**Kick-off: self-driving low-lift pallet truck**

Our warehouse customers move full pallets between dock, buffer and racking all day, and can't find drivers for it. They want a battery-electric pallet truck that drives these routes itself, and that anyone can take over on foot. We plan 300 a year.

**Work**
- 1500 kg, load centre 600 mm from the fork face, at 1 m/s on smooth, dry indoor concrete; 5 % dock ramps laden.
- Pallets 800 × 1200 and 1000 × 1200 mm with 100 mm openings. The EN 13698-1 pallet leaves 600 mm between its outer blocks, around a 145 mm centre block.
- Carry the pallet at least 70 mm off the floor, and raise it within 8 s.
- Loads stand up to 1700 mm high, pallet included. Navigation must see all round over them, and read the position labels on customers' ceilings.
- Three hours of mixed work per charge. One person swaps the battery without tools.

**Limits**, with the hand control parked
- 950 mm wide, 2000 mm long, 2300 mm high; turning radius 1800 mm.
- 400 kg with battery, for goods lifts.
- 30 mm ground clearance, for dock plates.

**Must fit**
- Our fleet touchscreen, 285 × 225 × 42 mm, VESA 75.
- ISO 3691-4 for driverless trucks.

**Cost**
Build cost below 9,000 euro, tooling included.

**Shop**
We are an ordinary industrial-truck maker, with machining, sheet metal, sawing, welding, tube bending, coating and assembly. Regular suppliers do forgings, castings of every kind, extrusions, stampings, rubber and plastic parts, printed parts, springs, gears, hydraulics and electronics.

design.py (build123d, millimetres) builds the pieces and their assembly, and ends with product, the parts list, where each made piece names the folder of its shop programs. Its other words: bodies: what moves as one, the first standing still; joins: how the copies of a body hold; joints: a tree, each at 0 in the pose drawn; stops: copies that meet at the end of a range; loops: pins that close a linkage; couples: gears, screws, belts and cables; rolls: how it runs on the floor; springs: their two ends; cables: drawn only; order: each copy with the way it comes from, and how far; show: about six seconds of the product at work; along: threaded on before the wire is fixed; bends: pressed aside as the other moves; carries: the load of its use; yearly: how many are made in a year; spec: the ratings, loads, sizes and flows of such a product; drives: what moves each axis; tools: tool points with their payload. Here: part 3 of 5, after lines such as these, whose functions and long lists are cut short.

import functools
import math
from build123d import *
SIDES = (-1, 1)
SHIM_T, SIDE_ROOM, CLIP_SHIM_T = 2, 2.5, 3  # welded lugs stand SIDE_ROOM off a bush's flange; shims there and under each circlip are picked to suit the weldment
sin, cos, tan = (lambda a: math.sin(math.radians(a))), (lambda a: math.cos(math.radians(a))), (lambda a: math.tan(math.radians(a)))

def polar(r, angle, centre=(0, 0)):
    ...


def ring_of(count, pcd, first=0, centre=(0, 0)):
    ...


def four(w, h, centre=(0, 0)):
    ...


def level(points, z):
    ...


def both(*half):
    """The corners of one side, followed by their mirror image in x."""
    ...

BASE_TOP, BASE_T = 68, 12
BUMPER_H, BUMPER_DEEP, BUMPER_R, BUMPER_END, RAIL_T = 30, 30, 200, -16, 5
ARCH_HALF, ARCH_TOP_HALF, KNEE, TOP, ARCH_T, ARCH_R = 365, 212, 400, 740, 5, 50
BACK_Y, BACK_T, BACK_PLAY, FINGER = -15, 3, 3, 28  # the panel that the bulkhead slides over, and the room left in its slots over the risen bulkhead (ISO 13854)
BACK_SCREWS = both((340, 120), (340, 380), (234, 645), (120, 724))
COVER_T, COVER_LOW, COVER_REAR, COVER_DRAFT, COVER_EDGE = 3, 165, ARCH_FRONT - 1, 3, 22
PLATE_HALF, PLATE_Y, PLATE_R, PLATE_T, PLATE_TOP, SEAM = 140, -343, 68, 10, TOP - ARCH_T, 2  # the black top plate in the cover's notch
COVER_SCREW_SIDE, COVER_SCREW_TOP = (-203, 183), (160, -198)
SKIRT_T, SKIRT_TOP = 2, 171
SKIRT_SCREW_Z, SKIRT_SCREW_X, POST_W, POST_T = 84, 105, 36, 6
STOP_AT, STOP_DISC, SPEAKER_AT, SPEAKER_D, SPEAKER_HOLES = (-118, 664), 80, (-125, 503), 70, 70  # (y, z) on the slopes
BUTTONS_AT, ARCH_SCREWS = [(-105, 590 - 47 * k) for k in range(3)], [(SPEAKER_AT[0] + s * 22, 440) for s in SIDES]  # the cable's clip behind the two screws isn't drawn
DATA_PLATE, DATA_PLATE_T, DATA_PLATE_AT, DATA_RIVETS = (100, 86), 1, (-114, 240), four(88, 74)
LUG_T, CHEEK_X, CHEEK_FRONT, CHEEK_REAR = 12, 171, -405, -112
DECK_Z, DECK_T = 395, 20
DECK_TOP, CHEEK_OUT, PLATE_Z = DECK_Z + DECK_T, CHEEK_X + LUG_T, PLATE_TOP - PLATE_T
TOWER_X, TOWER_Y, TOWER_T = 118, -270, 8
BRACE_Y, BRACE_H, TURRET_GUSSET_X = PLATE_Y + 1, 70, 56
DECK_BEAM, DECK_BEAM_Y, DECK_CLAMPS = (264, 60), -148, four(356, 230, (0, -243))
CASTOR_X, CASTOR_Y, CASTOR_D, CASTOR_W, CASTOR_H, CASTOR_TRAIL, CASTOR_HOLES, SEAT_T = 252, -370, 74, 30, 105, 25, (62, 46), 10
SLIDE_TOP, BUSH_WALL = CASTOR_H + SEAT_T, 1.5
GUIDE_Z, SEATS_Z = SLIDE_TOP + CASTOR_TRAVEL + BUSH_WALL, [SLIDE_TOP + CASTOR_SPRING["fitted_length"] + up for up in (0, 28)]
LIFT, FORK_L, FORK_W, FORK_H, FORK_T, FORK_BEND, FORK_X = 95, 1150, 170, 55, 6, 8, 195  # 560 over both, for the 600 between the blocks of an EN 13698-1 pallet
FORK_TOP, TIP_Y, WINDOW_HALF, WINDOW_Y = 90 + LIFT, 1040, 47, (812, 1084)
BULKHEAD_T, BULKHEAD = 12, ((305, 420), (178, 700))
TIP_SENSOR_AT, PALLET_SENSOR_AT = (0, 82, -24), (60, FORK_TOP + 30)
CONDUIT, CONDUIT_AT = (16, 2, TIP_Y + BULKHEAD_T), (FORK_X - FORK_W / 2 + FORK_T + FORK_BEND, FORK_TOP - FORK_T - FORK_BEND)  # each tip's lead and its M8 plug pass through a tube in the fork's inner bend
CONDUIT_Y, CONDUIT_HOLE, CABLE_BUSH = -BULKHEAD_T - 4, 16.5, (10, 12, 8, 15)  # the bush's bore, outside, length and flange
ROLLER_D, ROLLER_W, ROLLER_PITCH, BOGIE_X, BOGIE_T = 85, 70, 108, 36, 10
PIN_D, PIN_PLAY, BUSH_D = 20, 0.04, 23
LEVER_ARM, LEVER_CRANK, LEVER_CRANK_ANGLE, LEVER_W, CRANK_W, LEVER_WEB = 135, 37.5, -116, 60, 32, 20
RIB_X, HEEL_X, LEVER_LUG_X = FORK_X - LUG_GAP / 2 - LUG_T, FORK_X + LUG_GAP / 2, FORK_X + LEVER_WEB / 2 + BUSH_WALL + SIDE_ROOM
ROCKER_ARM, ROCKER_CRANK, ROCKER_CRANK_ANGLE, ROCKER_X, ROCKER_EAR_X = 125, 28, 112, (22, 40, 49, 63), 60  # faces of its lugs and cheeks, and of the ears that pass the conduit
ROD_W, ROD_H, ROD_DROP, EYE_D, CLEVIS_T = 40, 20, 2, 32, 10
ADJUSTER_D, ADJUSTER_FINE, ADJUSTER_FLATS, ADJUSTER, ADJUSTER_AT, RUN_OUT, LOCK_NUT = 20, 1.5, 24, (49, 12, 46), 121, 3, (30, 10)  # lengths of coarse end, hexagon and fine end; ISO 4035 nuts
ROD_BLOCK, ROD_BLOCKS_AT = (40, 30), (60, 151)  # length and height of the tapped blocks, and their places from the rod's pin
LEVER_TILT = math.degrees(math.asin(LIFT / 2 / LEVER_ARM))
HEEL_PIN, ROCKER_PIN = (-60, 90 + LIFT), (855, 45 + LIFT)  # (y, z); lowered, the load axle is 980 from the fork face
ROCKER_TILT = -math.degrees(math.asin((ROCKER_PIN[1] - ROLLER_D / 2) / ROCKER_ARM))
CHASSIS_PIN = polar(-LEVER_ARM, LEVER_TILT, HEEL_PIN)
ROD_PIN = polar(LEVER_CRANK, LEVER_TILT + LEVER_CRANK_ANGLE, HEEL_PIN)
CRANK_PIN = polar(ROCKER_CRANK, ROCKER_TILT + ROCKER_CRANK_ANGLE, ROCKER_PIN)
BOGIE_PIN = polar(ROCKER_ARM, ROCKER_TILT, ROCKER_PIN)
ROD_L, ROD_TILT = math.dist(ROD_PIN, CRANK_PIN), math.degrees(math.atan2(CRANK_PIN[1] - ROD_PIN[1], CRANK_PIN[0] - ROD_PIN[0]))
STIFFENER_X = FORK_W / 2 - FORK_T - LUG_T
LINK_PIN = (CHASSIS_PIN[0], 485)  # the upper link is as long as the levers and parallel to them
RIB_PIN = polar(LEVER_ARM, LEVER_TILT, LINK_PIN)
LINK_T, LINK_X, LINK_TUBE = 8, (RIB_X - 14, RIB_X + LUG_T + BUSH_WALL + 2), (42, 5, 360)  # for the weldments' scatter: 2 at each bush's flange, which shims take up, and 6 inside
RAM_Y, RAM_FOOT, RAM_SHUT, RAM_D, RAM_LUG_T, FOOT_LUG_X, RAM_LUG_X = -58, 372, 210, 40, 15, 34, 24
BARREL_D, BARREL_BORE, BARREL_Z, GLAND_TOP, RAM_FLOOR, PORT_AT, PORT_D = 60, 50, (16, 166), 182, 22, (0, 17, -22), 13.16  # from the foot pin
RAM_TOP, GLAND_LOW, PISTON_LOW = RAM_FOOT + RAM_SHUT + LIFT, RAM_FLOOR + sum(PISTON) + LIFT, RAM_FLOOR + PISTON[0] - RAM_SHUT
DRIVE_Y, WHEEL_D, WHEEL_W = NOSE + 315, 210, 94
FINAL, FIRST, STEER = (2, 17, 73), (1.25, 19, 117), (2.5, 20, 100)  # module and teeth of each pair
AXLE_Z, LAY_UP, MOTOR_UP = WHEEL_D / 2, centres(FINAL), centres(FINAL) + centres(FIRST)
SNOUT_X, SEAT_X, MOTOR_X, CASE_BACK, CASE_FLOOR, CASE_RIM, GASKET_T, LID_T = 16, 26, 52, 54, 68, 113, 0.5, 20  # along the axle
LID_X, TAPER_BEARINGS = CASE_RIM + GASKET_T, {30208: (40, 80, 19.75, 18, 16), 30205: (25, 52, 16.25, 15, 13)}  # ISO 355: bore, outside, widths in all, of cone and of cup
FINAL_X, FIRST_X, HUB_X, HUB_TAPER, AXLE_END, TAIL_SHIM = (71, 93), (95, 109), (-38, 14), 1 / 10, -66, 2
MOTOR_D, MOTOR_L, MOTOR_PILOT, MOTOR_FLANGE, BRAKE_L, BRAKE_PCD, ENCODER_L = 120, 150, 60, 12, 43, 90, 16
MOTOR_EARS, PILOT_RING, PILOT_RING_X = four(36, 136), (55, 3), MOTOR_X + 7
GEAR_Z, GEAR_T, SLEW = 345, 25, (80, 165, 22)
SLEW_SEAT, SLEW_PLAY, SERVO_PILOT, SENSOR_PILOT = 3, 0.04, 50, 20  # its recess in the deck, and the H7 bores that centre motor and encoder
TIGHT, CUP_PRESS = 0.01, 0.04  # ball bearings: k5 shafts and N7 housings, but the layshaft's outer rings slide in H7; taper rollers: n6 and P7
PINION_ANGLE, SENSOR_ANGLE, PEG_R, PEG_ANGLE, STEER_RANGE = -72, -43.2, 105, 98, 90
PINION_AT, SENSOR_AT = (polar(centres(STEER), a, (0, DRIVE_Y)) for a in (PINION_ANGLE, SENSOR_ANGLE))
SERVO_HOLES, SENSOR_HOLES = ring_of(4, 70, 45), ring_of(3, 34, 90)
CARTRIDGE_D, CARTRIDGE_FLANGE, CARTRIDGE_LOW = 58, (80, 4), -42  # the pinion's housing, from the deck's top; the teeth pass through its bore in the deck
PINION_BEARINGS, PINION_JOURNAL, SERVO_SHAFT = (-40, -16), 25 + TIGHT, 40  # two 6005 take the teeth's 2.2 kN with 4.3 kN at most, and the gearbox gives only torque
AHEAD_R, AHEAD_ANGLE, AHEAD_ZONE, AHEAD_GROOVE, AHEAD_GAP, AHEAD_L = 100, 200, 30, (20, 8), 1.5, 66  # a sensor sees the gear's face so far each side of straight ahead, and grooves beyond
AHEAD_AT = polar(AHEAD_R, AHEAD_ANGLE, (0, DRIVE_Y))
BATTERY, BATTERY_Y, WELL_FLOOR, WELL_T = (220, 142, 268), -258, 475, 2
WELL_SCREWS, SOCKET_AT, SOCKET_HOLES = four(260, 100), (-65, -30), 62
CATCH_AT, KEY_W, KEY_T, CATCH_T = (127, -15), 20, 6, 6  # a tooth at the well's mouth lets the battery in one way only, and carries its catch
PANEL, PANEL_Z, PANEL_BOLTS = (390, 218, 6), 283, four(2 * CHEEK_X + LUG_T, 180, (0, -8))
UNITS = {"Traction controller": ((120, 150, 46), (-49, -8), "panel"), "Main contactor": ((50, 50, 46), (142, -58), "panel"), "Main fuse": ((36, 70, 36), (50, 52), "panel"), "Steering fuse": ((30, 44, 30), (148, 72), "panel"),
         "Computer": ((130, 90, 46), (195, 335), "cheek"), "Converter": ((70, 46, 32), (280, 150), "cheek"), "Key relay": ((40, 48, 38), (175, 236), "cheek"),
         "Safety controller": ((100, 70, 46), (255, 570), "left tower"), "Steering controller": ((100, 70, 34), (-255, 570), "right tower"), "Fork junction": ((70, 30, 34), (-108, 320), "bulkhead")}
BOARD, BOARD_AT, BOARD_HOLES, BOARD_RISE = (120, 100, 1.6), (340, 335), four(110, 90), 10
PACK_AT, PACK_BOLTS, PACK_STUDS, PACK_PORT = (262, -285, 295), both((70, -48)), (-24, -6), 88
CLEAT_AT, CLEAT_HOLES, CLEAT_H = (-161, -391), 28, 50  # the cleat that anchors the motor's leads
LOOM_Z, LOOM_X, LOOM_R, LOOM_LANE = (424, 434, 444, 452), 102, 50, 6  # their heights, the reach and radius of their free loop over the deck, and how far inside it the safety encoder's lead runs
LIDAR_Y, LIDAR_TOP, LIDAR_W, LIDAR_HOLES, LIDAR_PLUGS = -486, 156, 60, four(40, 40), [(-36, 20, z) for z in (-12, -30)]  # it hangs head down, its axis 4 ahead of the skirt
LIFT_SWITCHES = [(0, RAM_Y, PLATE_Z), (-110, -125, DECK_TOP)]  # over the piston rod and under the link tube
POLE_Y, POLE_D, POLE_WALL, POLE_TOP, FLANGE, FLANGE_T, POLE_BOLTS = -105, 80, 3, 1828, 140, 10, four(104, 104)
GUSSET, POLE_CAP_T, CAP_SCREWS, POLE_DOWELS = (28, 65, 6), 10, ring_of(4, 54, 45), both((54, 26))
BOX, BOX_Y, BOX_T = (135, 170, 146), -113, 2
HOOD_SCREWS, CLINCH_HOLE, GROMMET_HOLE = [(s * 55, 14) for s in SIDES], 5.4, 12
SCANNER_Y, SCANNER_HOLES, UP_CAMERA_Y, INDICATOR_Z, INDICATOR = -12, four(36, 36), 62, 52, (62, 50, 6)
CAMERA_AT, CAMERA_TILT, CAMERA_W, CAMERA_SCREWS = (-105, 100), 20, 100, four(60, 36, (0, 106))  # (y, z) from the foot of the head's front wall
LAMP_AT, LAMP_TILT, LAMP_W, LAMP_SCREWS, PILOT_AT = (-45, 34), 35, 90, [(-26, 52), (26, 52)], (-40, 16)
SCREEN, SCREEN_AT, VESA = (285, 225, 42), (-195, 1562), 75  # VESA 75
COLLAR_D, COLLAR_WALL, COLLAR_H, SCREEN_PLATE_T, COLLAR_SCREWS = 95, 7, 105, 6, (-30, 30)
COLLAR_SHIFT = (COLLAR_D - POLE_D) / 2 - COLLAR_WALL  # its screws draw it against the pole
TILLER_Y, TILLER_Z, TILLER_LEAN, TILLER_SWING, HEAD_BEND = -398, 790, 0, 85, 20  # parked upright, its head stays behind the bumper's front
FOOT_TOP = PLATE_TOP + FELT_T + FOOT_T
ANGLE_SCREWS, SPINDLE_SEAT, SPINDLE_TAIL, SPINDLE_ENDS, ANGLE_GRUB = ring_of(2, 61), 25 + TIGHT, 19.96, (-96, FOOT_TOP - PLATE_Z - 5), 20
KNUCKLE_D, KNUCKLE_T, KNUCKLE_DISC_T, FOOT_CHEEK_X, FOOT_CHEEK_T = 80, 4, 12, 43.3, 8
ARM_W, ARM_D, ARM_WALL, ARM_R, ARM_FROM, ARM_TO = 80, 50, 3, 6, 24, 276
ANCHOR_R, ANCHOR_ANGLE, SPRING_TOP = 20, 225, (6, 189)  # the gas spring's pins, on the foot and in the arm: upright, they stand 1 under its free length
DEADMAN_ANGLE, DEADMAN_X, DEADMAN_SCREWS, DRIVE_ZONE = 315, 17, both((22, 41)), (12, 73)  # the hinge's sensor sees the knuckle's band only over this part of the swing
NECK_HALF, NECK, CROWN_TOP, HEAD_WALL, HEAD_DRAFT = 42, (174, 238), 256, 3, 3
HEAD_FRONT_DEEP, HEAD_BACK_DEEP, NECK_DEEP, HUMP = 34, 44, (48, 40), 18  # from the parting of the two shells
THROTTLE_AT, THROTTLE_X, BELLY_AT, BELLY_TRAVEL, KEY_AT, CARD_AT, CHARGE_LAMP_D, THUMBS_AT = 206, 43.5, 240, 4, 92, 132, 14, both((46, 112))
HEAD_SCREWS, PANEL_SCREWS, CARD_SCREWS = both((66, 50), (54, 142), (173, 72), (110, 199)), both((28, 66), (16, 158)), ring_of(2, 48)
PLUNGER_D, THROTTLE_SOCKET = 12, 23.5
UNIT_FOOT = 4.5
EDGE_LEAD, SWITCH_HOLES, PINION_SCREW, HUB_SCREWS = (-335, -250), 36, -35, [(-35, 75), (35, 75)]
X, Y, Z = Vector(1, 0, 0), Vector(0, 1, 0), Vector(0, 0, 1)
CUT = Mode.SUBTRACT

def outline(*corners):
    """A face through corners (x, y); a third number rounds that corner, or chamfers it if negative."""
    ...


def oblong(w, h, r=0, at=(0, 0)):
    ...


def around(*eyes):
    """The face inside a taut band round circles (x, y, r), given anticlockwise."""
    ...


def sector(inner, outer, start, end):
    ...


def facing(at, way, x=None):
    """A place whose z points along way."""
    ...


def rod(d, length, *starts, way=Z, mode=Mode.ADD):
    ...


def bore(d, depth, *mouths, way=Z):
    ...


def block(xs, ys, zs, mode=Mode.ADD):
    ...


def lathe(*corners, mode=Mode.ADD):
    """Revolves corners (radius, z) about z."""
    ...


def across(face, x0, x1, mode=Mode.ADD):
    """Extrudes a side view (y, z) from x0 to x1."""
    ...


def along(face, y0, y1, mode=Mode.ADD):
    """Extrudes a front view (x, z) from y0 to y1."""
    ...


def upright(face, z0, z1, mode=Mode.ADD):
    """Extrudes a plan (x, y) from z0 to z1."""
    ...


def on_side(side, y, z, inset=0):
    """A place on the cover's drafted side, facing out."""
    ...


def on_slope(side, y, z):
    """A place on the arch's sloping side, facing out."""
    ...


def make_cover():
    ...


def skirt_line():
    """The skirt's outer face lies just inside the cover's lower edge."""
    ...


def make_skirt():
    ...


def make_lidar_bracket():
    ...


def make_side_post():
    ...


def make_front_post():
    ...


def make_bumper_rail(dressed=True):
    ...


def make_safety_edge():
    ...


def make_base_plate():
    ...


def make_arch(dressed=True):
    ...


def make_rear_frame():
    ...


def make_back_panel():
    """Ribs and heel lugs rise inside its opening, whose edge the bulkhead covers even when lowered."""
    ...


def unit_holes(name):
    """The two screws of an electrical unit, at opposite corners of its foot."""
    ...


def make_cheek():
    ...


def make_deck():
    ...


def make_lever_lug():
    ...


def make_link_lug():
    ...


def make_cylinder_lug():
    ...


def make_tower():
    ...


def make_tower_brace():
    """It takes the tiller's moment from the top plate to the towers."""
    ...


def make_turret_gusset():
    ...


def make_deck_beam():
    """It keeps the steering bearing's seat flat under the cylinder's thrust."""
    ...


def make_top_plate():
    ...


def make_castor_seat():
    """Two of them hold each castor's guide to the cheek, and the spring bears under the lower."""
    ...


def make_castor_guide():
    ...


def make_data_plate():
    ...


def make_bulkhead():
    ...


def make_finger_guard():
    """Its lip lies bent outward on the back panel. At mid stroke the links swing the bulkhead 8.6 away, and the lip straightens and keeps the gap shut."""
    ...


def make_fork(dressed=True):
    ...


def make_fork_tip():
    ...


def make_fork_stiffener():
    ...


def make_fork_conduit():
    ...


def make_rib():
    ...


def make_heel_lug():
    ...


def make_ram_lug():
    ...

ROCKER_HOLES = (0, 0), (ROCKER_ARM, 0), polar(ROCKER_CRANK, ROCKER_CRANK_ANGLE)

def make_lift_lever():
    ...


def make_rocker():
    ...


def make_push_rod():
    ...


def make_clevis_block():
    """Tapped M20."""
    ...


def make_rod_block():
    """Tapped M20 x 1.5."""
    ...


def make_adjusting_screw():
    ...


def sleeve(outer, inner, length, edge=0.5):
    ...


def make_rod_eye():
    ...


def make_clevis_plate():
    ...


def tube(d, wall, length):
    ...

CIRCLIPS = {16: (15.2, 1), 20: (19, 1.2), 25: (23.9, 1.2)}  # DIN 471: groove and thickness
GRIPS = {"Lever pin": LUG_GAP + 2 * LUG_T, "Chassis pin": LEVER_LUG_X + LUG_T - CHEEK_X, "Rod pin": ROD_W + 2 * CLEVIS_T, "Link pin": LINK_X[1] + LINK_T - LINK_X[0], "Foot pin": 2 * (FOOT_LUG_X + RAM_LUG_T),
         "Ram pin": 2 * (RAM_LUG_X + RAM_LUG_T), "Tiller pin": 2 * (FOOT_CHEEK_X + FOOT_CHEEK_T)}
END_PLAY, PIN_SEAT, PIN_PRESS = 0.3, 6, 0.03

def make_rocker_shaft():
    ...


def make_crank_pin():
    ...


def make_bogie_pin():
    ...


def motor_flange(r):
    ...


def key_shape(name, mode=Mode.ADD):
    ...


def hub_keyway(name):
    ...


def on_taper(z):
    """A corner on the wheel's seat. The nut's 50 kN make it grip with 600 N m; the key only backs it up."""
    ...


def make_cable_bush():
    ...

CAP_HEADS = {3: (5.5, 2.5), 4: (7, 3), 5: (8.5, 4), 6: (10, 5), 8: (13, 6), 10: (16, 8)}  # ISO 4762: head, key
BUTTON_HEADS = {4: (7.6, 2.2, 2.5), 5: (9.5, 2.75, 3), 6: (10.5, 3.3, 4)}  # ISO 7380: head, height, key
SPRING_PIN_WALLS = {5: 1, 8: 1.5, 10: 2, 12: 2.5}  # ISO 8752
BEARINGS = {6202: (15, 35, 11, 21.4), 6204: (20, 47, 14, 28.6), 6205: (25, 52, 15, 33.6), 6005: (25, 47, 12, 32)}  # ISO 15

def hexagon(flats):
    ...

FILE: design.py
@functools.cache
def cap_screw(d, length):
    head, key = CAP_HEADS[d]
    with BuildPart() as p:
        lathe((0, -length), (d / 2, -length, -0.075 * d), (d / 2, 0), (head / 2, 0), (head / 2, d, -0.1 * d), (0, d))
        upright(hexagon(key), 0.45 * d, d, CUT)
    return p.part


@functools.cache
def button_screw(d, length):
    head, high, key = BUTTON_HEADS[d]
    with BuildPart() as p:
        lathe((0, -length), (d / 2, -length, -0.1 * d), (d / 2, 0), (head / 2, 0), (head / 2, 0.2 * high), (0.33 * head, high, 0.5 * high), (0, high))
        upright(hexagon(key), 0.4 * high, high, CUT)
    return p.part


@functools.cache
def tapping_screw(d, length):
    with BuildPart() as p:
        lathe((0, -length), (d / 2, -length, -0.25 * d), (d / 2, 0), (0.95 * d, 0), (0.95 * d, 0.7 * d, 0.4 * d), (0, 0.7 * d))
        for w, h in ((d, 0.8), (0.8, d)):
            upright(oblong(w, h), 0.3 * d, d, CUT)
    return p.part


@functools.cache
def set_screw(d, length, point=0):
    with BuildPart() as p:
        lathe((0, -length), (d / 2, -length, -(point or 0.15 * d)), (d / 2, 0), (0, 0))
        upright(hexagon(d / 2), -0.4 * length, 0, CUT)
    return p.part


@functools.cache
def nut(d, flats, high):
    with BuildPart() as p:
        extrude(hexagon(flats), high)
        bore(d, high)
    return p.part


@functools.cache
def dowel(d, length):
    with BuildPart() as p:
        lathe((0, 0), (d / 2, 0, -0.1 * d), (d / 2, length, -0.1 * d), (0, length))
    return p.part


@functools.cache
def washer(outer, inner, t):
    return tube(outer, (outer - inner) / 2, t)


@functools.cache
def spring_pin(d, length):
    """As driven in, with its slot closed."""
    return tube(d, SPRING_PIN_WALLS[d], length)


@functools.cache
def clinch_nut():
    with BuildPart() as p:
        lathe((2, -0.9), (CLINCH_HOLE / 2, -0.9), (CLINCH_HOLE / 2, 0), (3.95, 0), (3.95, 2), (2, 2))
    return p.part


@functools.cache
def circlip(d):
    groove, t = CIRCLIPS[d]
    with BuildPart() as p:
        extrude(sector(groove / 2, groove / 2 + 2.6, 8, 352), t)
        lugs = [polar(groove / 2 + 2.2, s * 19) for s in SIDES]
        rod(4.2, t, *lugs)
        bore(2, t, *lugs)
    return p.part


@functools.cache
def flanged_bush(d, outer, length, flange):
    wall = (outer - d) / 2
    with BuildPart() as p:
        lathe((d / 2, wall - length), (outer / 2, wall - length, -0.4), (outer / 2, 0, wall - 0.3), (flange / 2, 0), (flange / 2, wall), (d / 2, wall, -0.4))
    return p.part


@functools.cache
def inner_ring(size):
    d, _, w, race = BEARINGS[size]
    return washer(race, d, w)


@functools.cache
def outer_ring(size):
    _, outer, w, race = BEARINGS[size]
    return sleeve(outer, race + 0.1, w, 0.3)


def raceway(size, z, gap=0):
    return 0.4 * TAPER_BEARINGS[size][1] + z * tan(14) - gap, z


def bearing_cup(size):
    _, outer, _, _, wide = TAPER_BEARINGS[size]
    with BuildPart() as p:
        lathe(raceway(size, 0), (outer / 2, 0, 1), (outer / 2, wide), raceway(size, wide))
    return p.part


def bearing_cone(size):
    """The inner ring, with its rollers as one body"""
    d, _, back, wide, cup = TAPER_BEARINGS[size]
    with BuildPart() as p:
        lathe((d / 2, back - wide), raceway(size, back - wide, 0.04), raceway(size, cup - 1, 0.04), (0.72 * d, cup), (0.72 * d, back), (d / 2, back, 1))
    return p.part


def make_pilot_ring():
    inner, cord = PILOT_RING
    with BuildPart() as p:
        Torus((inner + cord) / 2, cord / 2)
    return p.part


def make_oil_plug():
    with BuildPart() as p:
        lathe((0, -10), (8, -10, -1), (8, 0), (0, 0))
        upright(hexagon(8), -5, 0, CUT)
    return p.part


def make_breather():
    with BuildPart() as p:
        extrude(hexagon(22), 6)
        lathe((0, -10), (8, -10, -1), (8, 6), (9, 6), (9, 15, 3), (0, 15))
        bore(4, 21, (0, 0, -10))
        bore(2, 20, (-10, 0, 9), way=X)
    return p.part


def make_thumb_screw():
    with BuildPart() as p:
        lathe((0, -12), (3, -12, -0.5), (3, 0), (6, 0), (6, 10), (12, 10, -0.5), (12, 15, -0.5), (0, 15))
    return p.part


def make_rivet():
    grip = ARCH_T + DATA_PLATE_T
    with BuildPart() as p:
        lathe((0, -grip - 1.8), (2, -grip - 1.8, 2.2), (2.65, -grip), (1.5, -grip), (1.5, 0), (2.65, 0), (2, 1.8, 2.2), (0, 1.8))
    return p.part


def make_piston_seal():
    r, w, h = RAM_D / 2, 5, 7
    lip = [(0.3, 1), (0.12, 1), (0, 0.82), (0.05, 0.4), (0.02, 0.06), (0.07, 0)]
    with BuildPart() as p:
        lathe((r + w / 2, 0.55 * h, 0.1 * w), *[(r + u * w, v * h) for u, v in lip], *[(r + w - u * w, v * h) for u, v in reversed(lip)])
    return p.part


def make_standoff():
    with BuildPart() as p:
        extrude(hexagon(5.5), BOARD_RISE)
        rod(3, 6, way=-Z)
        bore(3, 7, (0, 0, BOARD_RISE), way=-Z)
    return p.part


def slew_ring(outer, inner, holes, sunk_at):
    with BuildPart() as p:
        add(sleeve(outer, inner, SLEW[2]))
        bore(5.5, SLEW[2], *holes)
        bore(9.5, 5.4, *level(holes, sunk_at))
    return p.part


# ---------------------------------------------------------------- bought units
def tyre(outer, inner, width, edge):
    with BuildPart() as p:
        lathe((inner / 2, -width / 2), (outer / 2, -width / 2, edge), (outer / 2, width / 2, edge), (inner / 2, width / 2))
    return p.part


def make_roller_core():
    end, seat = ROLLER_W / 2, (47 - TIGHT) / 2
    with BuildPart() as p:
        lathe((seat, -end), (30, -end), (30, end), (seat, end), (seat, end - 14), (20, end - 14), (20, 14 - end), (seat, 14 - end))
    return p.part


def make_wheel_hub():
    end, (a, b) = WHEEL_W / 2, HUB_X
    with BuildPart() as p:
        lathe(on_taper(a), (34, a), (38, -8, 5), (74, -8, 5), (78, -end), (85, -end), (85, end), (78, end), (74, 8, 5), (39, 8, 4), (37, b), (*on_taper(b), -0.5))
        hub_keyway("Wheel key")
    return p.part


def make_castor_plate():
    with BuildPart() as p:
        upright(oblong(80, 64, 8), CASTOR_H - 10, CASTOR_H)
        lathe((0, 80), (14, 80), (14, 83), (8, 83), (8, 89), (26, 89), (26, CASTOR_H - 10), (0, CASTOR_H - 10))
        bore(8, 10, *level(four(*CASTOR_HOLES), CASTOR_H - 10))
    return p.part


def make_castor_fork():
    axle, half = (CASTOR_TRAIL, CASTOR_D / 2), CASTOR_W / 2 + 0.5
    with BuildPart() as p:
        lathe((14.5, 78), (28, 78), (28, 88.95), (8.05, 88.95), (8.05, 83.05), (14.5, 83.05))
        for s in SIDES:
            across(outline((-18, 79), (axle[0] - 6, axle[1] - 7, 8), (axle[0] + 16, axle[1] - 7, 8), (20, 79)), s * half, s * (half + 4))
        rod(10, 2 * half + 14, (-half - 7, *axle), way=X)
    return p.part


MOTOR_END = MOTOR_X - MOTOR_L
MOTOR_LEADS, SPEED_LEAD = [(2, 0), (-8, 0), (-18, 0), (-13, 10)], (0, -27)  # three phases and the signal cable, and the safety encoder's own lead, round the steering axis
ENCODER_FLAT = 6  # from the axis: a flat on the shaft's end drives the encoder's hub


def make_traction_stator():
    pilot, groove = MOTOR_PILOT / 2 - 0.02, PILOT_RING[0] / 2 + 0.1
    with BuildPart() as p:
        upright(motor_flange(MOTOR_D / 2 - 2), MOTOR_X - MOTOR_FLANGE, MOTOR_X)
        lathe((0, MOTOR_END), (MOTOR_D / 2, MOTOR_END, -3), (MOTOR_D / 2, MOTOR_X), (pilot, MOTOR_X), (pilot, PILOT_RING_X - 2), (groove, PILOT_RING_X - 2), (groove, PILOT_RING_X + 2), (pilot, PILOT_RING_X + 2),
              (pilot, MOTOR_X + 12, -0.5), (0, MOTOR_X + 12))
        lathe((0, MOTOR_END), (7.05, MOTOR_END), (7.05, MOTOR_END + 22), (32.5, MOTOR_END + 22), (32.5, MOTOR_X - 22), (11.05, MOTOR_X - 22), (11.05, CASE_FLOOR), (0, CASE_FLOOR), mode=CUT)
        rod(46, 9, (MOTOR_D / 2 - 6, 0, 0), way=X)
        block((-10, 10), (-MOTOR_D / 2 - 12, 5 - MOTOR_D / 2), (MOTOR_END + 30, MOTOR_END + 55))  # sockets for brake and encoder
        bore(6.6, MOTOR_FLANGE, *level(MOTOR_EARS, MOTOR_X), way=-Z)
        bore(5, 12, *level(ring_of(3, BRAKE_PCD), MOTOR_END))
    return p.part


def make_traction_rotor():
    end = MOTOR_END - BRAKE_L - 11
    with BuildPart() as p:
        lathe((0, end), (7, end, -0.5), (7, MOTOR_END + 22.1), (32, MOTOR_END + 22.1), (32, MOTOR_X - 22.1), (11, MOTOR_X - 22.1), (11, FIRST_X[0] - 2), (7, FIRST_X[0] - 2), (7, 60), (0, 60))
        key_shape("Brake key", CUT)
        block((-7, -ENCODER_FLAT), (-7, 7), (end, MOTOR_END - BRAKE_L - 3), CUT)
    return p.part


def make_motor_encoder_hub():
    long = ENCODER_L - 6
    with BuildPart() as p:
        add(washer(24, 13.98, long))
        block((-8, -ENCODER_FLAT), (-5, 5), (0, long))
    return p.part


def make_brake_body():
    with BuildPart() as p:
        lathe((39, 0), (51.5, 0), (51.5, BRAKE_L, -2), (9, BRAKE_L), (9, 20.2), (15.2, 20.2), (15.2, 7.2), (39, 7.2))
        rod(8, 60, (-50, 0, 20), way=-X)  # the hand release hangs under the electrical panel, and unscrews for a wheel change; it has no joint
        rod(18, 25, (-105, 0, 20), way=-X)
        bore(5.3, BRAKE_L, *ring_of(3, BRAKE_PCD))
        bore(3, 8, *level(ring_of(2, 40), BRAKE_L), way=-Z)
    return p.part


def make_brake_disc():
    with BuildPart() as p:
        lathe((7, 0.1), (38, 0.1), (38, 7.1), (15, 7.1), (15, 20.1), (7, 20.1))
        hub_keyway("Brake key")
    return p.part


def ring_sensor(outer, hub, length, screws, hole):
    """The body of a hollow-shaft encoder."""
    with BuildPart() as p:
        lathe((hub / 2 - 2, 0), (outer / 2, 0), (outer / 2, length, -1), (hub / 2 - 2, length), (hub / 2 - 2, length - 2.9), (hub / 2 + 0.1, length - 2.9), (hub / 2 + 0.1, 2.9), (hub / 2 - 2, 2.9))
        bore(hole, length, *screws)
    return p.part


def make_steering_motor():
    with BuildPart() as p:
        extrude(oblong(62, 62, 6), 16)
        rod(60, 70)
        upright(oblong(60, 60, -7), 70, 185)
        lathe((0, -4), (SERVO_PILOT / 2 - 0.01, -4, -0.5), (SERVO_PILOT / 2 - 0.01, 0), (0, 0))
        block((-10, 10), (-42, -30), (150, 172))
        bore(16.1, 34, (0, 0, -4))
        bore(24.2, 10.2, (0, 0, 19.9))
        bore(5, 14, *SERVO_HOLES)
    return p.part


def make_steering_shaft():
    face = CARTRIDGE_FLANGE[1]
    with BuildPart() as p:
        lathe((0, face - SERVO_SHAFT), (7.99, face - SERVO_SHAFT, -0.5), (7.99, face + 20), (12, face + 20), (12, face + 30), (0, face + 30))
        key_shape("Pinion key", CUT)
    return p.part


def make_steering_encoder():
    with BuildPart() as p:
        lathe((5.05, -4), (SENSOR_PILOT / 2 - 0.01, -4, -0.5), (SENSOR_PILOT / 2 - 0.01, 0), (21, 0), (21, 42, -2), (0, 42), (0, 20.1), (8.1, 20.1), (8.1, 13.9), (5.05, 13.9))
        rod(10, 26, (0, 0, 28), way=-Y)
        bore(3, 8, *SENSOR_HOLES)
    return p.part


def make_encoder_shaft():
    with BuildPart() as p:
        lathe((0, -52), (4.99, -52, -0.5), (4.99, 14), (8, 14), (8, 20), (0, 20))
        block((-5, -4.5), (-5, 5), (-52, -28), CUT)
    return p.part


def make_power_pack():
    wall = CHEEK_OUT - PACK_AT[0]
    with BuildPart() as p:
        lathe((0, -150), (50, -150, 12), (50, -25), (55, -25), (55, 25), (48, 25), (48, 135, 10), (20, 140), (0, 140))  # tank, valve block, motor
        block((wall, 0), (-35, 35), (-20, 20))
        across(outline(*both((84, -62, 6), (84, -34, 6), (40, 24, 6))), wall, wall + 8)
        bore(9, 8, *[(wall, *at) for at in PACK_BOLTS], way=X)
        block((2, 38), (-95, -40), (-18, 18))  # lowering solenoid
        rod(12, 62, *[(x, 0, 110) for x in PACK_STUDS], way=-Y)
        rod(19, PACK_PORT, way=Y)  # pressure port with its hose end
        rod(22, 70, (0, 0, -50), way=X)  # filler
        rod(26, 30, (68, 0, -58))
    return p.part


HOSE_START, HOSE_CORNER = Vector(0, RAM_Y + PORT_AT[1], RAM_FOOT + PORT_AT[2] - 14), Vector(PACK_AT[0], -112, PACK_AT[2])
HOSE_WAY, HOSE_END, HOSE_R = (HOSE_CORNER - HOSE_START).normalized(), 48, 100  # EN 853, DN6: least bend radius


def make_hose_fitting():
    with BuildPart() as p:
        lathe((0, -26), (12, -26, 2), (12, 0, 2), (PORT_D / 2, 0), (PORT_D / 2, 10), (0, 10))
        upright(hexagon(19), -33, -26)
        rod(17, HOSE_END, (0, 0, -14), way=HOSE_WAY)
        bore(6, HOSE_END, (0, 0, -14), way=HOSE_WAY)
        bore(7, 29, (0, 0, 10), way=-Z)
    return p.part


def make_battery():
    w, d, h = BATTERY
    with BuildPart() as p:
        extrude(oblong(w, d, 8), h)
        fillet(p.edges().group_by(Axis.Z)[-1], 4)
        add(battery_handle())
        upright(oblong(40.4, 20.4, 2, SOCKET_AT), 0, 16, CUT)
        upright(oblong(w - 12, 90, 6), 0, 6, CUT)
        upright(oblong(16, KEY_W + 4, 2, (w / 2, CATCH_AT[1])), 0, h, CUT)
    return p.part


def battery_handle():
    h = BATTERY[2]
    with BuildPart() as p:
        along(outline(*both((106, h - 6), (102, h + 48, 36)), *both((-80, h - 6), (-78, h + 33, 20))), 20, 44)
        fillet([e for e in p.edges() if e.center().Z > h and abs(e.center().Y - 32) > 1], 5)
    return p.part


def well_fitting(high, deep, lead_in):
    with BuildPart() as p:
        upright(oblong(74, 34, 4), -4, 0)
        upright(oblong(48, 34, 3), -deep, 0)
        extrude(oblong(40, 20, 4), high)
        chamfer(p.edges().group_by(Axis.Z)[-1], lead_in)
        bore(4.5, 4, *ring_of(2, SOCKET_HOLES), way=-Z)
    return p.part


def make_battery_socket():
    return well_fitting(17, 22, 3)


def make_logic_fuse():
    return well_fitting(5, 13, 0.5)


# each unit's sockets and studs: the side that they face, the place along it, the height over the foot
SOCKETS = {"Traction controller": {"u": (Y, -48, 24), "v": (Y, -24, 24), "w": (Y, 0, 24), "motor": (Y, 20, 24), "minus": (Y, 42, 24), "plus": (X, -50, 24), "steering": (X, 0, 36),
                                   "pump+": (-Y, 18, 24), "pump-": (-Y, 42, 24), "key": (-X, -39, 26), "bus": (-X, 22, 30), "safety": (-X, 50, 36)},
           "Main contactor": {"in": (Y, 0, 24), "out": (-X, 0, 24), "branch": (X, 10, 20), "coil": (-Y, 0, 38)},
           "Main fuse": {"in": (Y, -4, 24), "out": (X, -5, 24)},
           "Steering fuse": {"in": (X, -10, 20), "out": (Y, -4, 20)},
           "Computer": {"screen": (Y, -45, 28), "head": (Y, -22, 28), "lidar": (-Y, 52, 38), "supply": (-Y, 34, 12), "bus": (Y, 30, 38)},
           "Converter": {"in": (Y, 0, 24), "out": (Y, -24, 12), "board": (Y, 18, 24)},
           "Key relay": {"in": (-X, 0, 22), "out": (X, -16, 24), "drives": (X, 0, 26), "key": (X, 16, 26)},
           "Safety controller": {"contactor": (X, 26, 36), "drives": (X, 10, 20), "deadman": (X, 26, 14), "lidar": (X, -24, 12), "left": (Y, 0, 34), "right": (Y, -24, 16),
                                 "reset": (-X, 20, 20), "override": (-X, 4, 20), "mode": (-X, -12, 20), "speed": (X, -8, 36), "ahead": (-Y, 20, 14), "board": (-Y, 34, 36), "edge": (-Y, 16, 36), "forks": (-Y, -20, 36)},
           "Steering controller": {"feed": (-Y, 4, 18), "control": (-Y, 24, 26), "encoder": (-Y, -20, 14), "motor": (-X, 10, 22), "tiller": (-X, 24, 22)},
           "Fork junction": {"chassis": (-Y, -16, 21), "left": (-Y, -2, 14), "right": (-Y, 12, 14), "pallet": (-Y, 26, 14)}}
PLUG = 6


def socket_at(name, socket):
    """Where a socket's mouth lies on its unit, and the way that it faces."""
    (w, h, _), (way, at, high) = UNITS[name][0], SOCKETS[name][socket]
    return Vector(way.X * (w / 2 + PLUG) + abs(way.Y) * at, way.Y * (h / 2 + PLUG) + abs(way.X) * at, high), way


def unit(name):
    w, h, deep = UNITS[name][0]
    with BuildPart() as p:
        extrude(oblong(w, h + 24, 3), UNIT_FOOT)
        extrude(oblong(w, h, 3), deep)
        chamfer(p.edges().group_by(Axis.Z)[-1], 1.5)
        bore(4.5, UNIT_FOOT, *unit_holes(name))
        for socket in SOCKETS[name]:
            at, way = socket_at(name, socket)
            rod(11, PLUG + 1, at, way=-way)
    return p.part


def make_cable_cleat():
    with BuildPart() as p:
        extrude(oblong(CLEAT_HOLES + 12, 16, 3), CLEAT_H)
        along(oblong(9.4, LOOM_Z[-1] - LOOM_Z[0] + 10, 4, (0, (LOOM_Z[0] + LOOM_Z[-1]) / 2 - DECK_TOP)), -8, 8, CUT)
        along(oblong(2 * LOOM_LANE + 5.4, 5.4, 2.6, (0, LOOM_Z[-1] - DECK_TOP)), -8, 8, CUT)
        bore(5.5, CLEAT_H, *ring_of(2, CLEAT_HOLES))
    return p.part


def make_cable_gland():
    with BuildPart() as p:
        extrude(hexagon(19), 3.5)
        lathe((0, -8), (8, -8), (8, 1), (7.6, 1), (7.6, 5.5), (10.6, 5.5), (10.6, 19), (7.6, 25), (0, 25))
        bore(8.2, 33, (0, 0, -8))
    return p.part


def make_lower_lidar():
    with BuildPart() as p:
        upright(oblong(LIDAR_W, LIDAR_W, 6), -42, 0)
        lathe((0, -42), (26, -42), (23, -82, 4), (0, -82))
        rod(11, PLUG + 2, *LIDAR_PLUGS, way=X)
        bore(5, 10, *LIDAR_HOLES, way=-Z)
    return p.part


def make_tip_sensor():
    with BuildPart() as p:
        add(make_lift_switch())
        rod(10, 10, (0, 0, 17), way=-Y)
    return p.part


def make_pallet_sensor():
    with BuildPart() as p:
        lathe((0, 1), (6, 1, -0.5), (6, 20), (5, 20), (5, 31), (0, 31))
    return p.part


def make_ahead_sensor():
    with BuildPart() as p:
        lathe((0, 0), (6, 0, -0.5), (6, AHEAD_L - 11), (5, AHEAD_L - 11), (5, AHEAD_L), (0, AHEAD_L))
    return p.part


def make_deadman_sensor():
    """About the tiller's pin; its sloping face stands 1.5 off the band."""
    low, high, reach = FOOT_TOP - TILLER_Z, FOOT_TOP - TILLER_Z + 18, (KNUCKLE_D / 2 + 1.5) / cos(DEADMAN_ANGLE)
    with BuildPart() as p:
        across(outline((22, low), (47, low), (47, high, 2), (reach + high, high), (22, 22 - reach)), -28, 28)
        bore(4.5, high - low, *level(DEADMAN_SCREWS, low))
    return p.part


def make_top_scanner():
    with BuildPart() as p:
        lathe((0, 0), (36, 0), (36, 8), (33, 8), (33, 36), (39, 38), (39, 47, 4), (0, 47))
        rod(11, 8, way=-Z)
        bore(4, 8, *SCANNER_HOLES)
    return p.part


def make_depth_camera():
    with BuildPart() as p:
        across(oblong(44, 38, 7), -CAMERA_W / 2, CAMERA_W / 2)
        along(oblong(CAMERA_W - 12, 20, 8), -23, -21, CUT)
        bore(11, 3, *[(x, -22, 0) for x in (-30, 0, 30)], way=Y)
        for s in SIDES:
            bore(5, 10, (s * CAMERA_W / 2, 0, 0), way=-s * X)
    return p.part


def make_arc_lamp():
    with BuildPart() as p:
        along(oblong(LAMP_W - 4, 42, 20), -26, 20)
        fillet(p.edges().group_by(Axis.Y)[-1], 8)
        along(oblong(LAMP_W - 2, 46, 22), -30, -22)  # bezel
        along(oblong(LAMP_W - 10, 36, 17), -30, -26, CUT)
        for x in range(-18, 19, 6):  # cooling ribs
            block((x - 1.5, x + 1.5), (-18, 20), (17, 21), CUT)
        rod(16, LAMP_W, (-LAMP_W / 2, 0, 0), way=X)
        for s in SIDES:
            bore(5, 10, (s * LAMP_W / 2, 0, 0), way=-s * X)
    return p.part


def make_arc_lens():
    with BuildPart() as p:
        for s in SIDES:
            along(oblong(36, 31, 15, (s * 19, 0)), -33, -28)
        fillet(p.edges().group_by(Axis.Y)[0], 4)
        along(oblong(LAMP_W - 10, 36, 17), -28, -26)
    return p.part


def make_indicator():
    w, h, high = INDICATOR
    with BuildPart() as p:
        extrude(oblong(w, h, 20), high)
        chamfer(p.edges().group_by(Axis.Z)[-1], 1.5)
        add(make_indicator_lens(), mode=CUT)
        lathe((0, -30), (10, -30), (10, -14), (11, -14), (11, 0), (0, 0))
    return p.part


def make_indicator_lens():
    w, h, high = INDICATOR
    with BuildPart() as p:
        upright(oblong(w - 8, h - 8, 16), high - 2, high + 7)
        fillet(p.edges().group_by(Axis.Z)[-1], 5)
        upright(oblong(w - 5, h - 5, 17.5), high - 3.5, high - 2)  # its rim lies under the housing's
    return p.part


def make_sensor_hub():
    with BuildPart() as p:
        extrude(oblong(100, 60, 4), 24)
        bore(4, 8, *[(x, 0) for x, _ in HUB_SCREWS])
    return p.part


def make_screen():
    w, h, t = SCREEN
    with BuildPart() as p:
        extrude(oblong(w, h, 14), t)
        chamfer(p.edges().group_by(Axis.Z)[0], 9)
        fillet(p.edges().group_by(Axis.Z)[-1], 4)
        upright(oblong(w - 48, h - 60, 2, (0, 6)), t - 2, t, CUT)
        bore(4, 8, *four(VESA, VESA))
    return p.part


def make_screen_glass():
    w, h, t = SCREEN
    with BuildPart() as p:
        upright(oblong(w - 50.4, h - 62.4, 1, (0, 6)), t - 2, t - 0.5)
    return p.part


@functools.cache
def panel_part(head, high, neck, deep, edge=1.5):
    """A button, lamp or camera with a threaded neck for one panel hole."""
    with BuildPart() as p:
        lathe((0, -deep), (neck / 2 - 1, -deep), (neck / 2 - 1, -14), (neck / 2, -14), (neck / 2, 0), (head / 2, 0), (head / 2, high, edge), (head / 2 - edge - 2, high), (head / 2 - edge - 2, high + 1), (0, high + 1))
    return p.part


def make_stop_body():
    with BuildPart() as p:
        add(panel_part(29.5, 10, 22, 47))
        bore(12.1, 21, (0, 0, -10))
        bore(16.1, 8, (0, 0, -10))
    return p.part


def make_stop_head():
    with BuildPart() as p:
        lathe((0, -5), (8, -5), (8, -2), (6, -2), (6, 16.5), (13, 16.5), (13, 24), (20, 26), (20, 36, 5), (0, 38))
    return p.part


def make_key_switch():
    with BuildPart() as p:
        add(panel_part(30, 7, 22, 36))
        across(outline(*both((4, 7), (4, 14), (12, 17, 3), (12, 36, 8))), -2, 2)
    return p.part


def make_speaker():
    with BuildPart() as p:
        upright(oblong(SPEAKER_HOLES + 14, SPEAKER_HOLES + 14, 7), -8, 0)
        lathe((0, -36), (22, -36), (32, -8), (SPEAKER_D / 2, -8), (SPEAKER_D / 2, 16, 3), (29, 16), (28, 12), (16, 12), (12, 17, 5), (0, 17))
        for r in (18, 23):  # grille
            for k in range(6):
                upright(sector(r, r + 3, 60 * k + 6, 60 * k + 54), 8, 12, CUT)
        bore(4, 8, *four(SPEAKER_HOLES, SPEAKER_HOLES), way=-Z)
    return p.part


def make_lift_switch():
    with BuildPart() as p:
        extrude(oblong(SWITCH_HOLES + 10, 18, 3), 4)
        extrude(oblong(24, 18, 2), 23)
        bore(4.5, 4, *ring_of(2, SWITCH_HOLES))
    return p.part


def make_spring_tube():
    with BuildPart() as p:  # from its eye along -z
        lathe((0, -7), (9, -7, -2), (9, -125, -1), (4.05, -125), (4.05, -20), (0, -20))
        across(around((0, 0, 8), (0, -6, 7)), -5, 5)
        bore(8.1, 10, (-5, 0, 0), way=X)
    return p.part


def make_spring_rod():
    with BuildPart() as p:
        rod(8, 120, (0, 0, 6))
        rod(16, 10, (-5, 0, 0), way=X)
        bore(8.1, 10, (-5, 0, 0), way=X)
    return p.part


def make_throttle_sensor():
    with BuildPart() as p:
        extrude(oblong(34, 34), 22, both=True)
        bore(10.1, 44, (0, 0, -22))
        bore(20.2, 10.2, (0, 0, -5.1))
    return p.part


def make_throttle_shaft():
    with BuildPart() as p:
        rod(10, 2 * THROTTLE_X, (0, 0, -THROTTLE_X))
        rod(20, 10, (0, 0, -5))
        extrude(oblong(8, 8, -1.2), THROTTLE_X + THROTTLE_SOCKET, both=True)
        for s in SIDES:
            bore(4, 10, (0, 0, s * (THROTTLE_X + THROTTLE_SOCKET)), way=-s * Z)
    return p.part


def make_belly_switch():
    with BuildPart() as p:
        extrude(oblong(30, 22), 10, both=True)
        bore(12.1, 10)
        upright(oblong(16.1, 16.1), -BELLY_TRAVEL - 1, 3, CUT)
    return p.part


def make_belly_plunger():
    r, mouth = PLUNGER_D / 2, CROWN_TOP + BELLY_TRAVEL - BELLY_AT
    barbs = [(r + out, mouth + 2.4 * k + up) for k in range(3) for out, up in ((0.05, 0), (0.05, 1.2), (-0.3, 2.4))]
    with BuildPart() as p:
        extrude(oblong(16, 16), 3)
        lathe((0, 0), (r, 0), (r, mouth), *barbs, (0, barbs[-1][1]))
    return p.part


def make_tiller_card():
    with BuildPart() as p:
        extrude(oblong(58, 36, 3), 3)
        extrude(oblong(38, 36, 2), 14)
        bore(4, 3, *CARD_SCREWS)
    return p.part


def make_charge_lamp():
    r, shoulder = CHARGE_LAMP_D / 2, HEAD_WALL + 3.2 - HUMP
    with BuildPart() as p:
        lathe((0, 0), (r + 3, 0), (r + 3, shoulder), (r, shoulder), (r, 2 - HUMP, 1), (0, 2 - HUMP))
    return p.part


# ---------------------------------------------------------------- places
def side_on(x, at=(0, 0), turn=0):
    """A side view (y, z) stood at x."""
    return facing((x, *at), X) * Rot(0, 0, turn)


def pair(x, t, at=(0, 0), turn=0):
    """Left and right plates of thickness t, their inner faces x from the middle."""
    return [side_on(-x - t, at, turn), side_on(x, at, turn)]


def faces_of(half, at, middles=(-FORK_X, FORK_X), way=1):
    """Both ends of a pivot, facing out (or in)."""
    return [facing((m + s * half, *at), X * s * way) for m in middles for s in SIDES]


def spots(place, points, z=0, flip=False):
    return [place * Pos(p[0], p[1], z) * Rot(180 * flip, 0, 0) for p in points]


FORKS = [s * FORK_X for s in SIDES]
ROLLERS = [(x, (BOGIE_PIN[0] + s * ROLLER_PITCH / 2, BOGIE_PIN[1])) for x in FORKS for s in SIDES]
RODS, ROCKERS = [side_on(x, ROD_PIN, ROD_TILT) for x in FORKS], [side_on(x, ROCKER_PIN, ROCKER_TILT) for x in FORKS]
ROD_AXES, CONDUITS = [at * facing((0, -ROD_DROP, 0), X) for at in RODS], [facing((s * CONDUIT_AT[0], CONDUIT_Y, CONDUIT_AT[1]), Y) for s in SIDES]
CYLINDER, STEERING, TURRET = Pos(0, RAM_Y, RAM_FOOT), Pos(0, DRIVE_Y, 0), Pos(0, TILLER_Y, PLATE_Z)
PORT, ON_PISTON = CYLINDER * Pos(PORT_AT), facing((0, RAM_Y, RAM_TOP + PISTON_LOW), -Z)
AXLE = facing((0, DRIVE_Y, AXLE_Z), X, x=Z)
LAY, MOTOR = AXLE * Pos(LAY_UP, 0, 0), AXLE * Pos(MOTOR_UP, 0, 0)
BRAKE = MOTOR * Pos(0, 0, MOTOR_END) * Rot(180, 0, 0)
CARTRIDGE, SENSOR, AHEAD = Pos(*PINION_AT, DECK_TOP), Pos(*SENSOR_AT, DECK_TOP), Pos(*AHEAD_AT, GEAR_Z + GEAR_T + AHEAD_GAP)
SERVO = CARTRIDGE * Pos(0, 0, CARTRIDGE_FLANGE[1])
PINION, SENSOR_PINION = (at * Rot(0, 0, a + 180 + 180 / STEER[1]) for at, a in ((CARTRIDGE, PINION_ANGLE), (SENSOR, SENSOR_ANGLE)))
CASTORS = [Pos(s * CASTOR_X, CASTOR_Y, 0) for s in SIDES]
SLIDES = [at * Rot(0, 0, a) for at, a in zip(CASTORS, (180, 0))]
TIP_SENSORS, PALLET_SENSOR = [Pos(x, TIP_Y, FORK_TOP) * facing(TIP_SENSOR_AT, -Z) for x in FORKS], facing((0, 0, 0), -Y) * Pos(PALLET_SENSOR_AT)
ON_DATA_PLATE = facing((-ARCH_HALF, *DATA_PLATE_AT), -X)
ON_PANEL, ON_CHEEK = facing((0, CHEEK_FRONT - PANEL[2], PANEL_Z), -Y), facing((-CHEEK_OUT, 0, 0), -X, x=-Y)
PLATES = {"panel": ON_PANEL, "cheek": ON_CHEEK, "left tower": facing((-TOWER_X - TOWER_T, 0, 0), -X, x=-Y), "right tower": side_on(TOWER_X + TOWER_T), "bulkhead": facing((0, -BULKHEAD_T, 0), -Y)}
UNIT_AT = {name: PLATES[on] * Pos(at) for name, (_, at, on) in UNITS.items()}
ON_BOARD = ON_CHEEK * Pos(*BOARD_AT, BOARD_RISE)

WELL, ON_BACK, CLEAT = Pos(0, BATTERY_Y, WELL_FLOOR), facing((0, BACK_Y, 0), -Y), Pos(*CLEAT_AT, DECK_TOP)
FUSE = WELL * Pos(-SOCKET_AT[0], -SOCKET_AT[1], -WELL_T)
SOCKET, LIDAR = WELL * Pos(*SOCKET_AT, -WELL_T), Pos(0, LIDAR_Y, LIDAR_TOP)
CATCH = WELL * Pos(*CATCH_AT, BATTERY[2])
SWITCHES = [Pos(LIFT_SWITCHES[0]) * Rot(180, 0, 0), Pos(LIFT_SWITCHES[1])]
STOPS, BUTTONS, SPEAKER = [on_slope(s, *STOP_AT) * Pos(0, 0, 0.5) for s in SIDES], [on_slope(1, *at) for at in BUTTONS_AT], on_slope(-1, *SPEAKER_AT)
SKIRT_FRONT = skirt_line()[3][1]
POLE, HEAD_BOX = Pos(0, POLE_Y, 0), Pos(0, BOX_Y, POLE_TOP)
HEAD_FRONT = HEAD_BOX * Pos(0, -BOX[1] / 2, 0)
CAMERA, LAMP = HEAD_FRONT * Pos(0, *CAMERA_AT) * Rot(CAMERA_TILT, 0, 0), HEAD_FRONT * Pos(0, *LAMP_AT) * Rot(LAMP_TILT, 0, 0)
SCANNER, UP_CAMERA = HEAD_BOX * Pos(0, SCANNER_Y, BOX[2]), HEAD_BOX * Pos(0, UP_CAMERA_Y, BOX[2])
INDICATORS = [HEAD_BOX * facing((s * BOX[0] / 2, 0, INDICATOR_Z), s * X) for s in SIDES]
PILOT, HUB = HEAD_FRONT * facing((PILOT_AT[0], 0, PILOT_AT[1]), -Y), HEAD_BOX * facing((0, BOX[1] / 2 - BOX_T, HUB_SCREWS[0][1]), -Y)
ON_COLLAR = facing((COLLAR_SHIFT - COLLAR_D / 2, *SCREEN_AT), -X)
FOOT = Pos(0, TILLER_Y, TILLER_Z)
ARM = FOOT * Rot(TILLER_LEAN, 0, 0)
HEAD = ARM * Pos(0, 0, ARM_TO) * Rot(HEAD_BEND, 0, 0)
ANCHOR, SPRING_EYE = (FOOT * Pos(0, *polar(ANCHOR_R, ANCHOR_ANGLE))).position, (ARM * Pos(0, *SPRING_TOP)).position
FRONT_SHELL, BACK_SHELL = HEAD * facing((0, 0, 0), -Y), HEAD * facing((0, 0, 0), Y, x=-X)
THROTTLE, BELLY, ON_HUMP = HEAD * side_on(0, (0, THROTTLE_AT)), HEAD * Pos(0, 0, BELLY_AT), FRONT_SHELL * Pos(0, 0, HEAD_FRONT_DEEP)
KEY, CARD, THUMBS = ON_HUMP * Pos(0, KEY_AT, HUMP), ON_HUMP * Pos(0, CARD_AT, 3) * Rot(180, 0, 0), spots(BACK_SHELL, THUMBS_AT, HEAD_BACK_DEEP)
PINS = {"Lever pin": [facing((s * RIB_X, *HEEL_PIN), s * X) for s in SIDES], "Chassis pin": [facing((s * CHEEK_X, *CHASSIS_PIN), s * X) for s in SIDES],
        "Rod pin": [facing((s * (FORK_X - GRIPS["Rod pin"] / 2), *ROD_PIN), s * X) for s in SIDES],
        "Link pin": [facing((s * LINK_X[0], *at), s * X) for at in (LINK_PIN, RIB_PIN) for s in SIDES],
        "Foot pin": [side_on(-GRIPS["Foot pin"] / 2, (RAM_Y, RAM_FOOT))], "Ram pin": [side_on(-GRIPS["Ram pin"] / 2, (RAM_Y, RAM_TOP))],
        "Tiller pin": [side_on(-GRIPS["Tiller pin"] / 2, (TILLER_Y, TILLER_Z))]}


def clips(name, past=CLIP_SHIM_T + END_PLAY):
    return [at * Pos(0, 0, GRIPS[name] + past) for at in PINS[name]]


def copies(piece, places):
    return [at * piece for at in places]


def key(name):
    with BuildPart() as p:
        key_shape(name)
    return p.part


if __name__ == "__main__":
    long_bush, short_bush = flanged_bush(PIN_D, BUSH_D, 16.5, 30), flanged_bush(PIN_D, BUSH_D, 11.5, 30)
    side_shim = washer(28, 20.1, SHIM_T)
    panel_nut, behind = nut(22, 27, 4), lambda at, t: at * Pos(0, 0, -t) * Rot(180, 0, 0)
    assembly = Compound(children=[
        Pos(0, 0, BASE_TOP - BASE_T) * make_base_plate(),  # Base plate-1
        *copies(make_cheek(), pair(CHEEK_X, LUG_T)),  # Cheek
        *copies(make_lever_lug(), pair(LEVER_LUG_X, LUG_T, CHASSIS_PIN)),  # Lever lug
        *copies(make_castor_seat(), [at * Pos(0, 0, z) for at in SLIDES for z in SEATS_Z]),  # Castor seat
        *copies(make_castor_guide(), [at * Pos(0, 0, GUIDE_Z) for at in CASTORS]),  # Castor guide
        Pos(0, 0, 0) * make_lidar_bracket(),  # Lidar bracket-1
        Pos(0, 0, DECK_Z) * make_deck(),  # Deck-1
        *copies(make_cylinder_lug(), pair(FOOT_LUG_X, RAM_LUG_T, (RAM_Y, RAM_FOOT))),  # Cylinder lug
        *copies(make_link_lug(), pair(RIB_X, LUG_T, LINK_PIN)),  # Link lug
        *copies(make_tower(), pair(TOWER_X, TOWER_T, (TOWER_Y, DECK_TOP))),  # Tower
        facing((0, DECK_BEAM_Y, DECK_TOP), -Y) * make_deck_beam(),  # Deck beam-1
        facing((0, BRACE_Y + TOWER_T, PLATE_Z - BRACE_H / 2), -Y) * make_tower_brace(),  # Tower brace-1
        *copies(make_turret_gusset(), pair(TURRET_GUSSET_X, GUSSET[2], (BRACE_Y, PLATE_Z), 180)),  # Turret gusset
        Pos(0, 0, PLATE_Z) * make_top_plate(),  # Top plate-1
        Pos(0, 0, 0) * make_arch(),  # Arch-1
        ON_BACK * Pos(0, 0, BACK_T) * make_rear_frame(),  # Rear frame-1
        ON_BACK * make_back_panel(),  # Back panel-1
        *copies(button_screw(6, 10), spots(ON_BACK, BACK_SCREWS, 0, True)),  # Back panel screw
        *copies(make_side_post(), [on_side(s, COVER_SCREW_SIDE[0], BASE_TOP, COVER_T + SKIRT_T + POST_T) for s in SIDES]),  # Side post
        *copies(make_front_post(), [facing((s * SKIRT_SCREW_X, SKIRT_FRONT + SKIRT_T, BASE_TOP), Y, x=Z) for s in SIDES]),  # Front post
        Pos(0, 0, BASE_TOP - BUMPER_H) * make_bumper_rail(),  # Bumper rail-1
        Pos(0, 0, BASE_TOP - BUMPER_H) * make_safety_edge(),  # Safety edge-1
        Pos(0, 0, 0) * make_skirt(),  # Skirt-1
        *copies(button_screw(6, 10), [facing((s * SKIRT_SCREW_X, SKIRT_FRONT, SKIRT_SCREW_Z), -Y) for s in SIDES] + [on_side(s, COVER_SCREW_SIDE[0], SKIRT_SCREW_Z, COVER_T) for s in SIDES]),  # Skirt screw
        Pos(0, 0, 0) * make_cover(),  # Cover-1
        *copies(washer(16, 6.2, 1.5), [Pos(*at, z) for z in (PLATE_TOP, PLATE_TOP + 3.8) for at in both(COVER_SCREW_TOP)]),  # Cover washer
        *copies(button_screw(6, 12), [on_side(s, *COVER_SCREW_SIDE) for s in SIDES]),  # Cover screw
        *copies(button_screw(6, 16), [Pos(*at, PLATE_TOP + 5.3) for at in both(COVER_SCREW_TOP)]),  # Cover top screw
        ON_DATA_PLATE * make_data_plate(),  # Data plate-1
        *copies(make_rivet(), spots(ON_DATA_PLATE, DATA_RIVETS, DATA_PLATE_T)),  # Plate rivet

        facing((0, 0, 0), -Y) * make_bulkhead(),  # Bulkhead-1
        *copies(make_fork(), [Pos(x, 0, FORK_TOP) for x in FORKS]),  # Fork
        *copies(make_fork_tip(), [Pos(x, TIP_Y, FORK_TOP) for x in FORKS]),  # Fork tip
        *copies(make_fork_stiffener(), [Pos(x, 0, FORK_TOP) * at for x in FORKS for at in pair(STIFFENER_X, LUG_T)]),  # Fork stiffener
        *copies(make_fork_conduit(), CONDUITS),  # Fork conduit
        *copies(make_cable_bush(), [f for at in CONDUITS for f in (behind(at, 0), at * Pos(0, 0, CONDUIT[2]))] + [behind(TURRET, -SPINDLE_ENDS[0]), TURRET * Pos(0, 0, SPINDLE_ENDS[1])]),  # Cable bush
        *copies(make_rib(), pair(RIB_X, LUG_T)),  # Rib
        *copies(make_heel_lug(), pair(HEEL_X, LUG_T)),  # Heel lug
        *copies(make_ram_lug(), pair(RAM_LUG_X, RAM_LUG_T, (RAM_Y, RAM_TOP))),  # Ram lug
        Pos(0, 0, 0) * make_finger_guard(),  # Finger guard-1
        *copies(make_tip_sensor(), TIP_SENSORS),  # Tip sensor
        *copies(cap_screw(4, 10), [f for at in TIP_SENSORS for f in spots(at, ring_of(2, SWITCH_HOLES), 4)]),  # Tip sensor screw
        PALLET_SENSOR * make_pallet_sensor(),  # Pallet sensor-1
        PALLET_SENSOR * Pos(0, 0, BULKHEAD_T) * nut(12, 15, 3),  # Sensor nut-1
        *copies(make_lift_lever(), [side_on(x, HEEL_PIN, LEVER_TILT) for x in FORKS]),  # Lift lever
        *copies(long_bush, [at for x in FORKS for w, pin in ((LEVER_W, HEEL_PIN), (CRANK_W, ROD_PIN)) for at in faces_of(w / 2, pin, [x])]),  # Lever bush
        *copies(flanged_bush(PIN_D, BUSH_D, 21.5, 30), faces_of(FORK_X + LEVER_WEB / 2, CHASSIS_PIN, [0])),  # Chassis bush
        *copies(side_shim, faces_of(LEVER_W / 2 + BUSH_WALL, HEEL_PIN)),  # Lever shim
        *copies(side_shim, faces_of(FORK_X + LEVER_WEB / 2 + BUSH_WALL, CHASSIS_PIN, [0])),  # Chassis shim
        *copies(side_shim, faces_of(ROCKER_X[3] + BUSH_WALL, ROCKER_PIN)),  # Rocker shim
        *copies(side_shim, faces_of(FOOT_LUG_X - BUSH_WALL, (RAM_Y, RAM_FOOT), [0], -1)),  # Foot shim
        *copies(make_push_rod(), RODS),  # Push rod
        *copies(make_clevis_block(), [at * Pos(0, 0, ROD_BLOCKS_AT[0]) for at in ROD_AXES]),  # Clevis block
        *copies(make_rod_block(), [at * Pos(0, 0, ROD_BLOCKS_AT[1]) for at in ROD_AXES]),  # Rod block
        *copies(make_adjusting_screw(), [at * Pos(0, 0, ADJUSTER_AT) for at in ROD_AXES]),  # Adjusting screw
        *copies(nut(ADJUSTER_D, *LOCK_NUT), [at * Pos(0, 0, ROD_BLOCKS_AT[0] + ROD_BLOCK[0]) for at in ROD_AXES]),  # Clevis nut
        *copies(nut(ADJUSTER_D, *LOCK_NUT), [behind(at, -ROD_BLOCKS_AT[1]) for at in ROD_AXES]),  # Rod nut
        *copies(make_rod_eye(), [at * Pos(ROD_L, 0, -ROD_W / 2) for at in RODS]),  # Rod eye
        *copies(make_clevis_plate(), [at * Pos(0, 0, z) for at in RODS for z in (-ROD_W / 2 - CLEVIS_T, ROD_W / 2)]),  # Clevis plate
        *copies(long_bush, faces_of(ROD_W / 2, CRANK_PIN)),  # Rod bush
        *copies(make_rocker(), ROCKERS),  # Rocker
        *copies(long_bush, faces_of(ROCKER_X[3], ROCKER_PIN)),  # Rocker bush
        *copies(make_rocker_shaft(), [side_on(x, ROCKER_PIN) for x in FORKS]),  # Rocker shaft
        *copies(make_crank_pin(), [at * Pos(ROCKER_HOLES[2]) * Rot(0, 0, 90) for at in ROCKERS]),  # Crank pin
        *copies(make_bogie_pin(), [at * Pos(ROCKER_HOLES[1]) for at in ROCKERS]),  # Bogie pin
        *copies(set_screw(5, 16), [facing((x + STIFFENER_X + LUG_T / 2, ROCKER_PIN[0], ROCKER_PIN[1] - 18), -Z) for x in FORKS]),  # Shaft screw
        *copies(spring_pin(5, 30), [at * Pos(ROCKER_HOLES[2]) * facing((-15, 0, sum(ROCKER_X[:2]) / 2), X) for at in ROCKERS]),  # Spring pin
        *copies(spring_pin(5, 30), [at * facing((ROCKER_ARM, -15, sum(ROCKER_X[2:]) / 2), Y) for at in ROCKERS]),  # Spring pin
